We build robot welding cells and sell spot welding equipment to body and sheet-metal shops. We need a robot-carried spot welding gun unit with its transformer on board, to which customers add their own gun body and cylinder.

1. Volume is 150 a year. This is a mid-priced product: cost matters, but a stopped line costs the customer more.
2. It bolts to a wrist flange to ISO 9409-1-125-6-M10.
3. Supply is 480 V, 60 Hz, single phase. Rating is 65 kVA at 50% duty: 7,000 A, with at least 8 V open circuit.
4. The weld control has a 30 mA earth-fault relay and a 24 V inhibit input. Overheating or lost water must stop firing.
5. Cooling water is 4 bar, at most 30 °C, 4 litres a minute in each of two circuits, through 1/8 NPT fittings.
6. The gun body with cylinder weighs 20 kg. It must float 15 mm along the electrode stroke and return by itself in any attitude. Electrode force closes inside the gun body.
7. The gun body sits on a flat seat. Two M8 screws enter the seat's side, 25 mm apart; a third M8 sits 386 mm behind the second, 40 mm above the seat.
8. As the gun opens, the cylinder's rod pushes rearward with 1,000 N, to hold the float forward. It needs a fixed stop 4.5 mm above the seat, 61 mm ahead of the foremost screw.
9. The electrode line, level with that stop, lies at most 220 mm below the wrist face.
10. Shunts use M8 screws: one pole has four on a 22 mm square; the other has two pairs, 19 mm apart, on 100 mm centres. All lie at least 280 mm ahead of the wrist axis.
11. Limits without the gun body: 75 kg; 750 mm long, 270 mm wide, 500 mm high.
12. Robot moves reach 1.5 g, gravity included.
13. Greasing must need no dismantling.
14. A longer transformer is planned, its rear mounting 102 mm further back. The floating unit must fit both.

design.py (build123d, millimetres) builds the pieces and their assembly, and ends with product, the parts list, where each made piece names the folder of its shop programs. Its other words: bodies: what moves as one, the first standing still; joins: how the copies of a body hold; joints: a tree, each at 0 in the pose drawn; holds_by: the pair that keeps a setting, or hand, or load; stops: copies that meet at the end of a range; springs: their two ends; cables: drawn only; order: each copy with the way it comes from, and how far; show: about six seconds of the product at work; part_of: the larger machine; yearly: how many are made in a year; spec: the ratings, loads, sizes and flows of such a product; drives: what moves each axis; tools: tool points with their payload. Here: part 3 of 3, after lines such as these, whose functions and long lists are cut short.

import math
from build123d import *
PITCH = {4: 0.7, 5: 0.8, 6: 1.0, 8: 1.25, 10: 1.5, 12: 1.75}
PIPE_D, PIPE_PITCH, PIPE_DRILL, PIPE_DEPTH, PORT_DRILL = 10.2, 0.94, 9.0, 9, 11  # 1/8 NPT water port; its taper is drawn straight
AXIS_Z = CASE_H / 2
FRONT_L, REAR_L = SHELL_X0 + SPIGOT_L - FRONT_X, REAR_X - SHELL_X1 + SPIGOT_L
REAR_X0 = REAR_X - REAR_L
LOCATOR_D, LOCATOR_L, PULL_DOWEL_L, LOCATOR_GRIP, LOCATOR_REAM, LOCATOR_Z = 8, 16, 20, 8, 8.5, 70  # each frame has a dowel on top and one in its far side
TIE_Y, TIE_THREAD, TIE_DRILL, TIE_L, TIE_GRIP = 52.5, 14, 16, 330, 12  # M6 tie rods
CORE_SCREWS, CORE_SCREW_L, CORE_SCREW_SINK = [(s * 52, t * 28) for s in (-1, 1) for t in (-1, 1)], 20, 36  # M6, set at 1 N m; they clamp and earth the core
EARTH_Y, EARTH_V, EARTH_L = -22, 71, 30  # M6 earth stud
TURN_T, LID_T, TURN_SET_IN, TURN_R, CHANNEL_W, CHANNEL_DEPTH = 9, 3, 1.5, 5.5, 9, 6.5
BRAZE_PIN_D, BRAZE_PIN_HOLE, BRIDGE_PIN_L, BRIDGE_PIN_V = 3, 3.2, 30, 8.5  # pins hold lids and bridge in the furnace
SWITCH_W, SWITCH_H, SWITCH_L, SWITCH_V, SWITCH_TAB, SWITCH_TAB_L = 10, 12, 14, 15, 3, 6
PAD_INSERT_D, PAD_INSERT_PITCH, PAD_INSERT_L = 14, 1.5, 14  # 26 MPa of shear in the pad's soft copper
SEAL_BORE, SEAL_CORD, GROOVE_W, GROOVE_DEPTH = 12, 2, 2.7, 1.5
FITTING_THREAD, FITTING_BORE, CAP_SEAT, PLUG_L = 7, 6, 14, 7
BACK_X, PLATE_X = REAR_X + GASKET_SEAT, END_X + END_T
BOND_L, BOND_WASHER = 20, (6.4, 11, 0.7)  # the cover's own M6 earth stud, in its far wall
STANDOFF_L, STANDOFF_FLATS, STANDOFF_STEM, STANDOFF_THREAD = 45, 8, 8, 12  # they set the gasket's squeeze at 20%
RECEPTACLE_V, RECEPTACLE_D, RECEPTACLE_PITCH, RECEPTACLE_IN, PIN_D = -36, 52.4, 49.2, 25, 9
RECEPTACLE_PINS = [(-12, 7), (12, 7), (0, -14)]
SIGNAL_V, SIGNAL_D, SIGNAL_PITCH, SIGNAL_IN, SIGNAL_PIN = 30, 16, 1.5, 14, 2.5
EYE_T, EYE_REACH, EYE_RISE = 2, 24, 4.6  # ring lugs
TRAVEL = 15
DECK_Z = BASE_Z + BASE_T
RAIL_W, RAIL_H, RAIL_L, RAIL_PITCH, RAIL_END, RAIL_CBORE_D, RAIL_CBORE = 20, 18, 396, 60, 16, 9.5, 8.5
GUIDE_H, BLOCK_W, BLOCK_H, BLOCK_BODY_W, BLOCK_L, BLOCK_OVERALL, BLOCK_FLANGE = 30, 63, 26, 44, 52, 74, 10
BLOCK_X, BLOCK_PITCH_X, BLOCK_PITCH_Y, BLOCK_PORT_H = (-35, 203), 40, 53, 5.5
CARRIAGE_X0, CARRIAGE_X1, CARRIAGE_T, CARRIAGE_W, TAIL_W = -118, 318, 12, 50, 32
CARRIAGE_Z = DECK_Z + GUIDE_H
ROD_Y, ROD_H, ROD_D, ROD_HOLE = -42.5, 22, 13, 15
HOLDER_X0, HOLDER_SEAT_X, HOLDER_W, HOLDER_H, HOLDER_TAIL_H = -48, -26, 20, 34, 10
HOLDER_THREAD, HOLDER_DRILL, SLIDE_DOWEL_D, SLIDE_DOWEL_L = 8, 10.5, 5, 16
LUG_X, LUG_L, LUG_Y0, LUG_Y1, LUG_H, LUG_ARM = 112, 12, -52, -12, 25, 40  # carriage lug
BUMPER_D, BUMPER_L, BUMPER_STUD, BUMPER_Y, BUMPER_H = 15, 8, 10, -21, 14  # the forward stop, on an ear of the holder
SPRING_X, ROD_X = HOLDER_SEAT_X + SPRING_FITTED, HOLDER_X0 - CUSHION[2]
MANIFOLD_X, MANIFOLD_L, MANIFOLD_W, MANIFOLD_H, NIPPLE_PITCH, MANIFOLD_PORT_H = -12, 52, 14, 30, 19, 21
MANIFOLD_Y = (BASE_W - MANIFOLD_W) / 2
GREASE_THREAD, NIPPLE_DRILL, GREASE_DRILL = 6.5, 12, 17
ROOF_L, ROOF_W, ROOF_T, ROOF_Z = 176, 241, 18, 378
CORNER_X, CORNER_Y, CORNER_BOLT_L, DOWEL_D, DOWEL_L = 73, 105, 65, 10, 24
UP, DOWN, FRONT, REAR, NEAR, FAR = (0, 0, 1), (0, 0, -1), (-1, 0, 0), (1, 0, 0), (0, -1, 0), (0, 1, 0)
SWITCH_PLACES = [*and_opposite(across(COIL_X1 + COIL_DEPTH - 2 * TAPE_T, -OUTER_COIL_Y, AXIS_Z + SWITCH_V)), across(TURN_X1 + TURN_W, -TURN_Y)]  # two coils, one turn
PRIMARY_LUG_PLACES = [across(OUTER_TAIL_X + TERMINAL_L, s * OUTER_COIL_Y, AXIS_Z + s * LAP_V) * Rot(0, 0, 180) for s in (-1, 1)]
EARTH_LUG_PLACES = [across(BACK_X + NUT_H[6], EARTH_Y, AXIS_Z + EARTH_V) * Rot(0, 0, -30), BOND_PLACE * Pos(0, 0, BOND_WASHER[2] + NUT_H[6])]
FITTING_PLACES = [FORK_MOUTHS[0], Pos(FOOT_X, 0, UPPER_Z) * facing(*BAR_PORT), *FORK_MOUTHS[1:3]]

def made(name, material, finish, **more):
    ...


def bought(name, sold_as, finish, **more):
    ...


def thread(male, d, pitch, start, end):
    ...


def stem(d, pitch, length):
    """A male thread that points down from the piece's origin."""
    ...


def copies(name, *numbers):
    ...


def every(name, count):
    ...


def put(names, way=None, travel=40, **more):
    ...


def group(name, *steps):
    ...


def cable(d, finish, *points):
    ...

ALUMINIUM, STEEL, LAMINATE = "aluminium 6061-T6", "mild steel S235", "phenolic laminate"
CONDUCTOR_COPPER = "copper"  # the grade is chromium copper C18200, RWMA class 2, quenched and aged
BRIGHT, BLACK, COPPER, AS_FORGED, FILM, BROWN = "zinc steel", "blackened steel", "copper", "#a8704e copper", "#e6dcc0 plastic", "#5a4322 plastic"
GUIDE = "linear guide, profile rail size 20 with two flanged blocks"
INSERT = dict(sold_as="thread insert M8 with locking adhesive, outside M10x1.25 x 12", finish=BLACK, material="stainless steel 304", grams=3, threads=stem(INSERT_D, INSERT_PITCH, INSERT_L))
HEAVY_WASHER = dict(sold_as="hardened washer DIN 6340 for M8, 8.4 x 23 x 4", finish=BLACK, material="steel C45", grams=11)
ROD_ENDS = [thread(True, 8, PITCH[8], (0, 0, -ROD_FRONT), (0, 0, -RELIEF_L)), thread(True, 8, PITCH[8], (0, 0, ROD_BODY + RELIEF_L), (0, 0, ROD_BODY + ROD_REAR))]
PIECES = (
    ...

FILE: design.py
    made("Adapter", ALUMINIUM, "aluminium") | made("Roof", ALUMINIUM, "aluminium")
    | made("Near side plate", ALUMINIUM, "aluminium") | made("Far side plate", ALUMINIUM, "aluminium") | made("Shim", "aluminium 5052-H32", "aluminium")
    | made("Front frame", ALUMINIUM, "aluminium", threads=[thread(False, 6, PITCH[6], (s * TIE_Y, 0, FRONT_L), (s * TIE_Y, 0, FRONT_L - TIE_THREAD)) for s in (-1, 1)])
    | made("Rear frame", ALUMINIUM, "aluminium", threads=[thread(False, 6, PITCH[6], (EARTH_Y, EARTH_V, BACK_X - REAR_X0), (EARTH_Y, EARTH_V, BACK_X - REAR_X0 - TIE_THREAD))])
    | made("Shell", "steel DC01", "#c8401f paint") | made("Face plate", LAMINATE, BROWN) | made("Core seat", LAMINATE, BROWN)
    | made("Barrier", LAMINATE, FILM) | made("Coil former", "PET", FILM)
    | made("Inner link", "copper", COPPER) | made("Outer link", "copper", COPPER) | made("Terminal", "copper", COPPER)
    | made("Secondary turn", "copper", COPPER) | made("Turn lid", "copper", COPPER) | made("Bridge", "copper", COPPER)
    | made("Secondary pad", "copper", COPPER) | made("Pad plug", "copper", COPPER)
    | made("Gasket", "rubber NBR", "black rubber") | made("Cover", "aluminium 5052-H32", "aluminium") | made("Rating plate", "aluminium 5052-H32", "aluminium")
    | made("End plate", ALUMINIUM, "black paint") | made("Base insulator", LAMINATE, "#4a3526 plastic")
    | made("Upper bar", CONDUCTOR_COPPER, AS_FORGED) | made("Fork", CONDUCTOR_COPPER, AS_FORGED)
    | made("Slide base", STEEL, "steel") | made("Post", STEEL, "steel") | made("Button", "steel C45", "steel")
    | made("Carriage", STEEL, "steel") | made("Upright", STEEL, "steel") | made("Spring holder", STEEL, "steel")
    | made("Carriage lug", STEEL, "steel", threads=[thread(False, 8, PITCH[8], (0, ROD_Y, ROD_H - GUIDE_H), (LUG_L, ROD_Y, ROD_H - GUIDE_H))])
    | made("Spring rod", "steel C45", "steel", threads=ROD_ENDS) | made("Spring", "spring steel", "#1f5a3a paint")
    | made("Grease manifold", ALUMINIUM, "aluminium")
    | bought("Hanger weld", "weld filler wire ER5356, as deposited", "aluminium", material="aluminium 5052-H32", grams=17)
    | bought("Post weld", "weld filler wire ER70S-6, as deposited", "#6b625c steel", material=STEEL, grams=19)
    | bought("Upright weld", "weld filler wire ER70S-6, as deposited", "#6b625c steel", material=STEEL, grams=4)
    | bought("Bevel weld", "weld filler wire ER70S-6, ground flush", "steel", material=STEEL, grams=3)
    | bought("Core half", "cut C-core half, grain-oriented silicon steel 0.3, build 24 x 224", "dark grey steel", material="electrical steel M270-35A", grams=5475)
    | bought("Core band", "core banding strap 19 x 0.5", BRIGHT, material="stainless steel 304", grams=40, flexible=True)
    # Each coil is one length of wire off the reel, wound on a mandrel at the bench.
    | bought("Primary coil", "rectangular copper winding wire 1 x 10, polyimide taped for 6 kV, class H, 18 m, as wound", "#b5651d copper", material="copper", grams=1580)
    | bought("Leg wrap", "polyester insulating tape 25 wide, class F, half-lapped to 0.4", FILM, material="PET", grams=25, flexible=True)
    | bought("Potting", "filled epoxy potting resin, class F", BROWN, material="epoxy", grams=2300)
    | bought("Thermal switch", "bimetal thermal switch 130 C, normally closed, 250 V 2.5 A, case insulated for 4 kV", "black plastic", material="PBT-GF30 V0", grams=4)
    | bought("Secondary switch", "bimetal thermal switch 80 C, normally closed, 250 V 2.5 A, case insulated for 4 kV", "black plastic", material="PBT-GF30 V0", grams=4)
    | bought("Earthing resistor", "wirewound earthing resistor 1 kOhm 20 W with two M6 eyes", "dark green paint", material="ceramic", grams=20)

    | bought("Primary receptacle", "flange receptacle size 36 with gasket, 2 poles and earth, side-entry terminals, 600 V 150 A", "dark grey plastic", material="PA6-GF30 V0", grams=220)
    | bought("Signal socket", "M12 panel socket, 2 poles, 60 V 4 A", "nickel", material="brass C360", grams=20, threads=stem(SIGNAL_D, SIGNAL_PITCH, 10))
    | bought("Primary lug", "ring cable lug 16 mm2 M6", "tin", material="copper", grams=9)
    | bought("Earth lug", "ring cable lug 16 mm2 M6", "tin", material="copper", grams=9)
    | bought("Rail", GUIDE, "steel", material="bearing steel 100Cr6", grams=880)
    | bought("Guide block", GUIDE, "dark grey steel", material="bearing steel 100Cr6", grams=350,
             threads=[thread(False, 6, PITCH[6], (-BLOCK_OVERALL / 2, 0, BLOCK_PORT_H), (GREASE_THREAD - BLOCK_OVERALL / 2, 0, BLOCK_PORT_H))])
    | bought("Grease nipple", "grease nipple DIN 71412 C M6, 90 degrees", BRIGHT, material="free-cutting steel 11SMnPb30", grams=8, threads=stem(6, PITCH[6], 5))
    | bought("Tube fitting", "straight compression fitting M6 for 4 mm tube", "nickel", material="brass C360", grams=7, threads=stem(6, PITCH[6], 5))
    | bought("Tube elbow", "elbow compression fitting M6 for 4 mm tube", "nickel", material="brass C360", grams=9, threads=stem(6, PITCH[6], 5))
    | bought("Water fitting", "flare hose fitting, 1/8 NPT male", "brass", material="brass C360", grams=22, threads=stem(PIPE_D, PIPE_PITCH, FITTING_THREAD))
    | bought("Dust cap", "push-on dust cap 14", "#c2384a plastic", material="LDPE", grams=1)
    | bought("Pipe plug", "hexagon socket pipe plug 1/8 NPT", "brass", material="brass C360", grams=4, threads=stem(PIPE_D, PIPE_PITCH, PLUG_L))
    | bought("Bar insert", **INSERT) | bought("Prong insert", **INSERT)
    | bought("Pad insert", "key-locking thread insert M8, outside M14x1.5 x 14", BLACK, material="stainless steel 304", grams=11,
             threads=[*stem(PAD_INSERT_D, PAD_INSERT_PITCH, PAD_INSERT_L), thread(False, 8, PITCH[8], (0, 0, 0), (0, 0, -PAD_INSERT_L))])
    | bought("Lid pin", f"ISO2338 {BRAZE_PIN_D}x{TURN_T + LID_T}", "steel", material="stainless steel 304")
    | bought("Bridge pin", f"ISO2338 {BRAZE_PIN_D}x{BRIDGE_PIN_L}", "steel", material="stainless steel 304")
    | bought("Base dowel", f"ISO2338 {LOCATOR_D}x{LOCATOR_L}", "steel")
    | bought("Lug dowel", f"ISO2338 {SLIDE_DOWEL_D}x{SLIDE_DOWEL_L}", "steel") | bought("Holder dowel", f"ISO2338 {SLIDE_DOWEL_D}x{SLIDE_DOWEL_L}", "steel")
    | bought("Pull dowel", "dowel pin with puller thread ISO 8735 8 x 20", "steel", material="bearing steel 100Cr6", grams=7)
    | bought("Relieved dowel", "relieved dowel pin with puller thread, ground m6, 8 x 20", "steel", material="bearing steel 100Cr6", grams=7)
    | bought("Pad seal", f"ORING {SEAL_BORE}x{SEAL_CORD}", "black rubber", material="rubber EPDM")
    # Socket screws are class 12.9, hexagon bolts 10.9; those without a lock washer or lock nut go in with medium thread locker, but none in an earth path.
    | bought("Corner bolt", f"ISO4017 M12x{CORNER_BOLT_L}", "#9a8f6a steel") | bought("Corner nut", "ISO4032 M12", BRIGHT) | bought("Dowel", "ISO2338 10x24", "steel")
    | bought("Roof washer", "ISO7089 M12", BRIGHT)  # 300 HV; it keeps the head of a corner bolt, tightened to 60 N m, out of the welded roof
    | bought("Corner washer", "split lock washer DIN 127 for M12", BRIGHT, material="spring steel", grams=4)
    | bought("Side washer", "split lock washer DIN 127 for M10", BRIGHT, material="spring steel", grams=3)
    | bought("Side bolt", "ISO4017 M10x30", BLACK) | bought("Base bolt", "ISO4017 M10x25", BRIGHT) | bought("Base washer", "ISO7089 M10", BRIGHT)
    | bought("Tie rod", f"ROD M6x{TIE_L}", BRIGHT) | bought("Tie washer", "ISO7089 M6", BRIGHT) | bought("Tie nut", "ISO4032 M6", BRIGHT)
    | bought("Core screw", f"ISO4026 M6x{CORE_SCREW_L}", BRIGHT)
    | bought("Terminal washer", "ISO7089 M6", BRIGHT) | bought("Terminal screw", "ISO4762 M6x16", BRIGHT)
    | bought("Terminal lock washer", "split lock washer DIN 127 for M6", BRIGHT, material="spring steel", grams=1)
    | bought("Earth washer", "split lock washer DIN 127 for M6", BRIGHT, material="spring steel", grams=1)
    | bought("Bond washer", "serrated lock washer DIN 6798 A for M6", BRIGHT, material="spring steel", grams=0.35) | bought("Bond screw", f"ISO4762 M6x{BOND_L}", BRIGHT)
    | bought("Foot washer", "hardened flat washer ISO 7092 for M8, 8.4 x 15 x 1.6", BLACK, material="steel C45", grams=2)
    | bought("Conical washer", "conical safety washer, heavy series for M8, 8.4 x 13 x 1.2", BLACK, material="spring steel", grams=1)
    | bought("Cushion", "polyurethane bumper bush 13.5 x 24 x 16, 90 Shore A", "black rubber", material="TPU", grams=6)
    | bought("Bumper", "polyurethane stud bumper 15 x 8, M4 x 10, 90 Shore A", "black rubber", material="TPU", grams=4, threads=stem(4, PITCH[4], BUMPER_STUD))
    | bought("Cover standoff", "hexagon spacer, male and female M5 x 45", BRIGHT, material="free-cutting steel 11SMnPb30", grams=19,
             threads=[*stem(5, PITCH[5], STANDOFF_STEM), thread(False, 5, PITCH[5], (0, 0, STANDOFF_L), (0, 0, STANDOFF_L - STANDOFF_THREAD))])
    | bought("Earth stud", f"ROD M6x{EARTH_L}", BRIGHT) | bought("Earth nut", "ISO4032 M6", BRIGHT)
    | bought("Cover washer", "ISO7089 M5", BRIGHT) | bought("Cover screw", "ISO4762 M5x20", BLACK) | bought("Receptacle screw", "ISO4762 M4x12", BLACK)
    | bought("Rivet", "RIVET 2.5x2", "aluminium") | bought("Foot screw", "ISO4762 M8x25", BLACK)
    | bought("Block screw", "ISO4762 M5x20", BLACK) | bought("Rail screw", "ISO4762 M5x16", BLACK)
    | bought("Lug screw", "ISO4762 M5x16", BLACK) | bought("Under screw", "ISO4762 M5x12", BLACK)
    | bought("Spring washer", **HEAVY_WASHER) | bought("Stop washer", **HEAVY_WASHER)
    | bought("Preload nut", "ISO7040 M8", BRIGHT) | bought("Stop nut", "ISO7040 M8", BLACK) | bought("Rod nut", "ISO4032 M8", BRIGHT)
)


# The layers of the winding pack from the near side to the far; the two middle coils with their barriers have play between the turns.
LAYERS = [["Primary coil-1", "Barrier-1", "Turn lid-1"], ["Barrier-2", "Primary coil-2", "Barrier-3", "Primary coil-3", "Barrier-4"], ["Turn lid-2", "Barrier-5", "Primary coil-4"]]

JOINS = (
    [["Roof-1", plate, "weld"] for plate in ("Near side plate-1", "Far side plate-1")]  # TIG fillets
    + [["Post-1", "Slide base-1", "weld"], ["Upright-1", "Carriage-1", "weld"]]  # MIG fillets
    + [[f"Hanger weld-{n}", "Roof-1", "weld"] for n in (1, 2)] + [["Post weld-1", "Post-1", "weld"]] + [[bead, "Upright-1", "weld"] for bead in ("Upright weld-1", "Bevel weld-1")]
    + [["Button-1", "Post-1", "press"]] + [[dowel, "Roof-1", "press"] for dowel in every("Dowel", 2)]
    + [[dowel, "Front frame-1", "press"] for dowel in ("Base dowel-1", "Pull dowel-1")] + [[dowel, "Rear frame-1", "press"] for dowel in ("Base dowel-2", "Relieved dowel-1")]
    + [[dowel, "Slide base-1", "press"] for dowel in every("Holder dowel", 2)] + [[dowel, "Carriage lug-1", "press"] for dowel in every("Lug dowel", 2)]
    + [[f"Dust cap-{n}", f"Water fitting-{n}", "press"] for n in range(1, 5)]  # they grip the flare thread, which is drawn plain
    + [[insert, bar, "glue"] for kind, bar in (("Bar insert", "Upper bar-1"), ("Prong insert", "Fork-1")) for insert in every(kind, 4)]  # thread locker
    # The whole secondary is furnace brazed in one heat, its pads screwed to a flat plate, and tested for leaks at 6 bar.
    + [[f"Secondary turn-{n}", other, "braze"] for n in (1, 2) for other in (f"Turn lid-{n}", f"Secondary pad-{n}", "Bridge-1", *copies("Lid pin", 2 * n - 1, 2 * n))]
    + [[f"Secondary pad-{n}", other, "braze"] for n in (1, 2) for other in (f"Turn lid-{n}", f"Pad plug-{n}")]
    + [[pin, "Bridge-1", "braze"] for pin in every("Bridge pin", 2)] + [["Terminal-3", "Secondary turn-2", "braze"]]
    # "solder" is a silver braze made with resistance tongs on a coil's free tail
    + [[link, f"Primary coil-{n}", "solder"] for link, coils in (("Inner link-1", (1, 2)), ("Outer link-1", (2, 3)), ("Inner link-2", (3, 4))) for n in coils]
    + [["Terminal-1", "Primary coil-1", "solder"], ["Terminal-2", "Primary coil-4", "solder"]]
    + [[*pair, "glue"] for layers in LAYERS for pair in zip(layers, layers[1:])]  # laid up wet with epoxy
    + [[wrap, "Coil former-1", "glue"] for wrap in every("Leg wrap", 2)]
    + [["Thermal switch-1", "Primary coil-1", "glue"], ["Thermal switch-2", "Primary coil-4", "glue"], ["Secondary switch-1", "Secondary turn-1", "glue"]]
    + [[piece, "Front frame-1", "glue"] for piece in ("Face plate-1", *every("Core seat", 2))]
    + [["Potting-1", wetted, "glue"] for wetted in ("Front frame-1", "Face plate-1", "Rear frame-1", "Shell-1", *every("Core half", 4), *every("Core band", 2),
                                                    "Coil former-1", *every("Leg wrap", 2), *every("Barrier", 5), *every("Primary coil", 4), *every("Secondary turn", 2),
                                                    *every("Secondary pad", 2), *every("Terminal", 3), *every("Thermal switch", 2), "Secondary switch-1")]
    + [["End plate-1", "Cover-1", "glue"]]  # sealant round the spigot
)

ORDER = [
    put("Front frame-1"),
    *[group(f"turn {n}", put(f"Secondary turn-{n}"), put(copies("Lid pin", 2 * n - 1, 2 * n), way), put(f"Turn lid-{n}", way)) for n, way in ((1, NEAR), (2, FAR))],
    *[group(f"pad {n}", put(f"Secondary pad-{n}"), put(f"Pad plug-{n}", way)) for n, way in ((1, FAR), (2, NEAR))],
    group("secondary", put("Bridge-1"), put(every("Bridge pin", 2), NEAR), put("@turn 1", NEAR), put("@turn 2", FAR), put("@pad 1", FRONT), put("@pad 2", FRONT),
          put("Terminal-3", REAR)),
    # The primary is laid up flat, layer on layer; the middle coils go between the turns with their barriers bonded on.
    group("middle coils", put("Barrier-3"), put("Primary coil-2", NEAR), put("Primary coil-3", FAR), put("Outer link-1", REAR), put("Barrier-2", NEAR), put("Barrier-4", FAR)),
    *[group(f"coil {n}", put(f"Primary coil-{n}"), put(f"Terminal-{k}", REAR), put(f"Thermal switch-{k}", REAR)) for k, n in ((1, 1), (2, 4))],
    group("winding", put("@secondary"), put(every("Pad insert", 4), FRONT), put("@middle coils", UP, 130), put("Barrier-1", NEAR), put("Barrier-5", FAR),
          put("@coil 1", NEAR), put("@coil 4", FAR), put("Inner link-1", NEAR), put("Inner link-2", FAR), put("Secondary switch-1", REAR),
          put("Coil former-1", NEAR, 80), put(every("Leg wrap", 2), in_place="wound"),
          put("Core half-1", FAR, 110), put("Core half-2", FAR, 110), put("Core half-3", NEAR, 110), put("Core half-4", NEAR, 110), put(every("Core band", 2), in_place="wound")),
    # The case stands on its front: the core comes down on its seats and the pads into the face plate. It is filled under vacuum through the rear frame.
    put("Face plate-1", FRONT), put(every("Tie rod", 2), REAR), put(every("Core seat", 2), REAR, 340), put("@winding", REAR, 380), put("Shell-1", REAR, 340),
    put("Rear frame-1", REAR, 90), put(every("Tie washer", 2), REAR), put(every("Tie nut", 2), REAR), put(every("Core screw", 4), REAR, 70), put("Potting-1", in_place="poured"),
    put([*every("Primary lug", 2), "Earthing resistor-1"], REAR), put(every("Terminal washer", 4), REAR), put(every("Terminal lock washer", 4), REAR),
    put(every("Terminal screw", 4), REAR), put("Earth stud-1", REAR), put("Earth nut-1", REAR), put("Earth lug-1", REAR), put("Earth washer-1", REAR),
    put("Earth nut-2", REAR), put(every("Cover standoff", 4), REAR), put("Gasket-1", REAR),
    group("hood", put("Cover-1"), put("Rating plate-1", NEAR), put(every("Rivet", 4), NEAR), put("Bond screw-1", FAR), put("Bond washer-1", NEAR), put("Earth nut-3", NEAR),
          put("Earth lug-2", NEAR), put("Earth washer-2", NEAR), put("Earth nut-4", NEAR), put("End plate-1", REAR),
          put(["Primary receptacle-1", "Signal socket-1"], REAR), put(every("Receptacle screw", 4), REAR)),
    put("@hood", REAR, 60), put(every("Cover washer", 4), REAR), put(every("Cover screw", 4), REAR),
    group("carriage", put("Carriage-1"), put("Upright-1", UP), put("Upright weld-1", UP), put("Bevel weld-1", FRONT), put("Rail-1", DOWN), put(every("Rail screw", 7), DOWN)),
    group("rod", put("Spring rod-1"), put("Cushion-1", FRONT), put("Stop washer-1", FRONT), put("Stop nut-1", FRONT)),
    group("manifold", put("Grease manifold-1"), put(every("Grease nipple", 2), UP), put("Tube fitting-1", FRONT), put("Tube fitting-2", REAR)),
    *[group(f"block {n}", put(f"Guide block-{n}"), put(f"Tube elbow-{n}", FRONT)) for n in (1, 2)],
    # Both blocks are screwed down against their ledges, so the rail runs in along a straight line.
    group("slide", put("Slide base-1"), put("Post-1", UP), put("Post weld-1", UP, 70), put("Button-1", FRONT), put(every("Holder dowel", 2), UP), put("Spring holder-1", UP),
          put("Bumper-1", REAR), put("@manifold", UP), put(every("Under screw", 4), DOWN), put("@block 1", UP), put(every("Block screw", 4), UP),
          put("Spring-1", UP), put("@rod", FRONT, 200), put("Spring washer-1", REAR, 50), put("Preload nut-1", REAR, 50),
          put("Carriage lug-1", REAR), put("Rod nut-1", REAR),  # the rod is turned into the lug by its stop nut, which is tight on a shoulder
          put("@block 2", UP), put(copies("Block screw", 5, 6, 7, 8), UP), put("@carriage", REAR, 400), put(every("Lug dowel", 2), UP), put(every("Lug screw", 3), UP)),
    put(every("Base dowel", 2), UP), put("Base insulator-1", UP), put("@slide", UP), put(every("Base washer", 4), UP), put(every("Base bolt", 4), UP),
    # The hanger is welded over a spacer, then drilled and reamed in a jig; the frames' round corners lead it on.
    group("hanger", put("Roof-1"), put(["Near side plate-1", "Far side plate-1"], DOWN), put(every("Hanger weld", 2), FRONT, 140), put(every("Dowel", 2), UP)), put("@hanger", UP, 280),
    put(copies("Shim", 1, 2), FRONT), put(copies("Shim", 3, 4), REAR), put(["Pull dowel-1", "Relieved dowel-1"], FAR),
    put(every("Side washer", 4), NEAR), put(every("Side bolt", 4), NEAR), put(copies("Side washer", 5, 6, 7, 8), FAR), put(copies("Side bolt", 5, 6, 7, 8), FAR),
    group("fork", put("Fork-1"), put(every("Prong insert", 4), UP), put("Pipe plug-1", NEAR), put("Pipe plug-2", FAR),
          put(copies("Pipe plug", 3, 4), REAR), put(copies("Water fitting", 1, 3), NEAR), put("Water fitting-4", FAR),
          put(copies("Dust cap", 1, 3), NEAR), put("Dust cap-4", FAR)),
    group("upper conductor", put("Upper bar-1"), put(every("Bar insert", 4), UP)),
    put(every("Pad seal", 2), FRONT), put("@fork", FRONT), put("@upper conductor", FRONT),
    put(every("Foot washer", 4), FRONT), put(every("Conical washer", 4), FRONT), put(every("Foot screw", 4), FRONT), put("Water fitting-2", DOWN, 20), put("Dust cap-2", DOWN, 20),
    put("Adapter-1", UP), put(every("Roof washer", 4), DOWN), put(every("Corner bolt", 4), DOWN, 70), put(every("Corner washer", 4), UP), put(every("Corner nut", 4), UP),
]

PIN_X, SIGNAL_X = PLATE_X - RECEPTACLE_IN + PIN_D / 2, PLATE_X - SIGNAL_IN
PIN_Z, SIGNAL_Z, PORT_Z, ELBOW_Z = AXIS_Z + RECEPTACLE_V, AXIS_Z + SIGNAL_V, DECK_Z + MANIFOLD_PORT_H, DECK_Z + BLOCK_PORT_H
ELBOW_X = [x - BLOCK_OVERALL / 2 - 5 for x in BLOCK_X]


def lug_mouth(place):
    """Where a lead leaves that ring lug, and which way."""
    mouth, eye = (place * Pos(0, -EYE_REACH, EYE_RISE)).position, (place * Pos(0, 0, EYE_RISE)).position
    return tuple(mouth), tuple((mouth - eye).normalized())


def switch_tab(n, side):
    """The tip of the upper (1) or lower (-1) tab of that switch."""
    x, y, z = SWITCH_PLACES[n].position
    return x + SWITCH_L + SWITCH_TAB_L, y, z + side * SWITCH_TAB


def primary_lead(s, rise):
    """From the terminal on that side in an arch to the opposite pin; it keeps 8 or more from the hood."""
    (x, y, _), _ = mouth = lug_mouth(PRIMARY_LUG_PLACES[s > 0])
    u, v = RECEPTACLE_PINS[s < 0]
    return cable(7, "black rubber", mouth, (((x + PIN_X) / 2, (y + u) / 2, AXIS_Z + rise), (0.45, -0.9 * s, 0)), ((PIN_X, u - 2 * s, AXIS_Z + rise - 25), DOWN),
                 ((PIN_X, u, PIN_Z + v + PIN_D / 2), DOWN))


def signal_lead(s, *start):
    """From a switch up into the hood's far corner, then down and under the primary lead's arch to a pin of the socket."""
    y = 45 - 3 * s
    return cable(1.6, "white plastic", *start, ((BACK_X + 8, y, AXIS_Z + 52), UP), ((SIGNAL_X - 10, y, AXIS_Z + 52), DOWN),
                 ((SIGNAL_X - 16 + 2 * s, 15, SIGNAL_Z - 3), NEAR), ((SIGNAL_X, s * SIGNAL_PIN, SIGNAL_Z), REAR))


# All leads are class F lead wire, for 600 V and 155 C. Those to the hood have a loop, so that it comes 70 off without being unwired
EARTH_PIN_Z = PIN_Z + RECEPTACLE_PINS[2][1]
PRIMARY_LEADS = [primary_lead(-1, 42), primary_lead(1, 64)]
EARTH_LEADS = [cable(7, "green rubber", lug_mouth(EARTH_LUG_PLACES[0]), ((PIN_X - 10, -52, AXIS_Z + 5), DOWN), ((PIN_X - 4, -50, AXIS_Z - 24), DOWN),
                     ((PIN_X, -PIN_D / 2, EARTH_PIN_Z), FAR)),
               cable(7, "green rubber", lug_mouth(EARTH_LUG_PLACES[1]), ((PIN_X, 24, EARTH_PIN_Z), NEAR), ((PIN_X, PIN_D / 2, EARTH_PIN_Z), NEAR))]
SIGNAL_LEADS = [signal_lead(-1, (switch_tab(0, 1), REAR), ((BACK_X + 6, 0, AXIS_Z + 36), FAR)),
                cable(1.6, "white plastic", (switch_tab(0, -1), REAR), (switch_tab(2, 1), FRONT)),
                cable(1.6, "white plastic", (switch_tab(2, -1), REAR), ((BACK_X + 19, 10, AXIS_Z - 10), FAR), (switch_tab(1, -1), FRONT)),
                signal_lead(1, (switch_tab(1, 1), REAR), ((BACK_X + 7, 41, AXIS_Z + 5), UP))]

product = {
    "name": "Robot spot welding transformer gun",
    "yearly": 150,
    "part_of": "spot welding robot",
    "pieces": PIECES,
    "bodies": {"frame": [], "carriage": ["Carriage-1", "Upright-1", "Upright weld-1", "Bevel weld-1", "Rail-1", *every("Rail screw", 7), "Carriage lug-1", *every("Lug screw", 3),
                                         *every("Lug dowel", 2), "Spring rod-1", "Spring washer-1", "Preload nut-1", "Rod nut-1", "Cushion-1", "Stop washer-1", "Stop nut-1"]},
    "joins": JOINS,
    # The slide is passive, and carries a C-gun whose cylinder this unit is sold without. As the gun opens, the retracting rod bears on the post's button and
    # locks the carriage forward, so the fixed tip clears the sheet and nothing floats while the robot moves. As it closes, the spring brings the fixed tip back onto the sheet.
    "joints": [{"name": "equalize", "type": "slide", "on": "frame", "moves": "carriage", "at": [sum(BLOCK_X) / 2, 0, CARRIAGE_Z - RAIL_H / 2],
                "axis": list(FRONT), "range": [0, TRAVEL], "holds_by": "load"}],
    "drives": [],
    "stops": [{"joint": "equalize", "at": 0, "between": ["Cushion-1", "Spring holder-1"]},
              {"joint": "equalize", "at": TRAVEL, "between": ["Carriage lug-1", "Bumper-1"]}],
    "springs": [{"copy": "Spring-1", "from": ["frame", [HOLDER_SEAT_X, ROD_Y, DECK_Z + ROD_H]], "to": ["carriage", [SPRING_X, ROD_Y, DECK_Z + ROD_H]]}],
    "tools": [{"on": "Carriage-1", "at": [0, 0, CARRIAGE_Z + CARRIAGE_T], "payload_kg": 20}],  # an estimate of the weld cylinder and jaw that the user fits
    # Primary: 480 V 60 Hz, 135 A at 50% duty, from the thyristors of the weld control; receptacle, two 16 mm2 leads, terminals, four coils in series (104 turns).
    # Its breaker and earth-fault relay stand in the control's cabinet.
    # Secondary: two turns, 9.2 V, 7000 A at 50% duty; upper pad and bar, lower pad and fork. The shunts and electrodes that close the loop are not fitted.
    # Earth: from the receptacle one 16 mm2 lead to the rear frame's stud and one to the cover's; from the frame, set screws to the core and standoffs to the end plate.
    # The secondary is earthed through 1 kOhm: under 10 mA strays through the robot, and a fault from the primary draws 280 mA, which trips the 30 mA relay.
    # Thermal switches: 24 V DC, 20 mA from the control's inhibit input, in series on the signal socket; one on each outer coil for overload, one on the secondary for lack of water.
    # A flow switch, packed loose for the return hose of the prongs' circuit, is wired in series with them outside the unit.
    # The cell's stop button opens the control's contactor.
    "cables": [
        *PRIMARY_LEADS, *EARTH_LEADS, *SIGNAL_LEADS,
        # grease tubes from the manifold to the two blocks
        cable(4, "black plastic", ((MANIFOLD_X - MANIFOLD_L / 2 - 14, MANIFOLD_Y, PORT_Z), FRONT), ((ELBOW_X[0], 14, ELBOW_Z), NEAR)),
        cable(4, "black plastic", ((MANIFOLD_X + MANIFOLD_L / 2 + 14, MANIFOLD_Y, PORT_Z), REAR), ((ELBOW_X[1] - 30, MANIFOLD_Y - 5, DECK_Z + 12), REAR), ((ELBOW_X[1], 14, ELBOW_Z), NEAR)),
    ],
    "order": ORDER,
    "show": [{"move": {"equalize": TRAVEL}, "seconds": 1}, {"move": {"equalize": TRAVEL}, "seconds": 0.7}, {"move": {"equalize": 0}, "seconds": 1},
             {"move": {"equalize": TRAVEL}, "seconds": 1}, {"move": {"equalize": TRAVEL}, "seconds": 0.7}, {"move": {"equalize": 0}, "seconds": 1}],
    "spec": {
        "grams": 65000,
        "size": [679, ROOF_W, 441],
        "volts": 480, "watts": 65000,  # 65 kVA at 50% duty, stated as watts
        "mates": [["Adapter-1", "PCD 125"]],
        "flows": [{"of": "water", "bar": 4, "bore": FITTING_BORE, "in": list((FITTING_PLACES[a] * Pos(0, 0, 20)).position), "out": list((FITTING_PLACES[b] * Pos(0, 0, 20)).position)}
                  for a, b in ((0, 1), (2, 3))],
    },
}
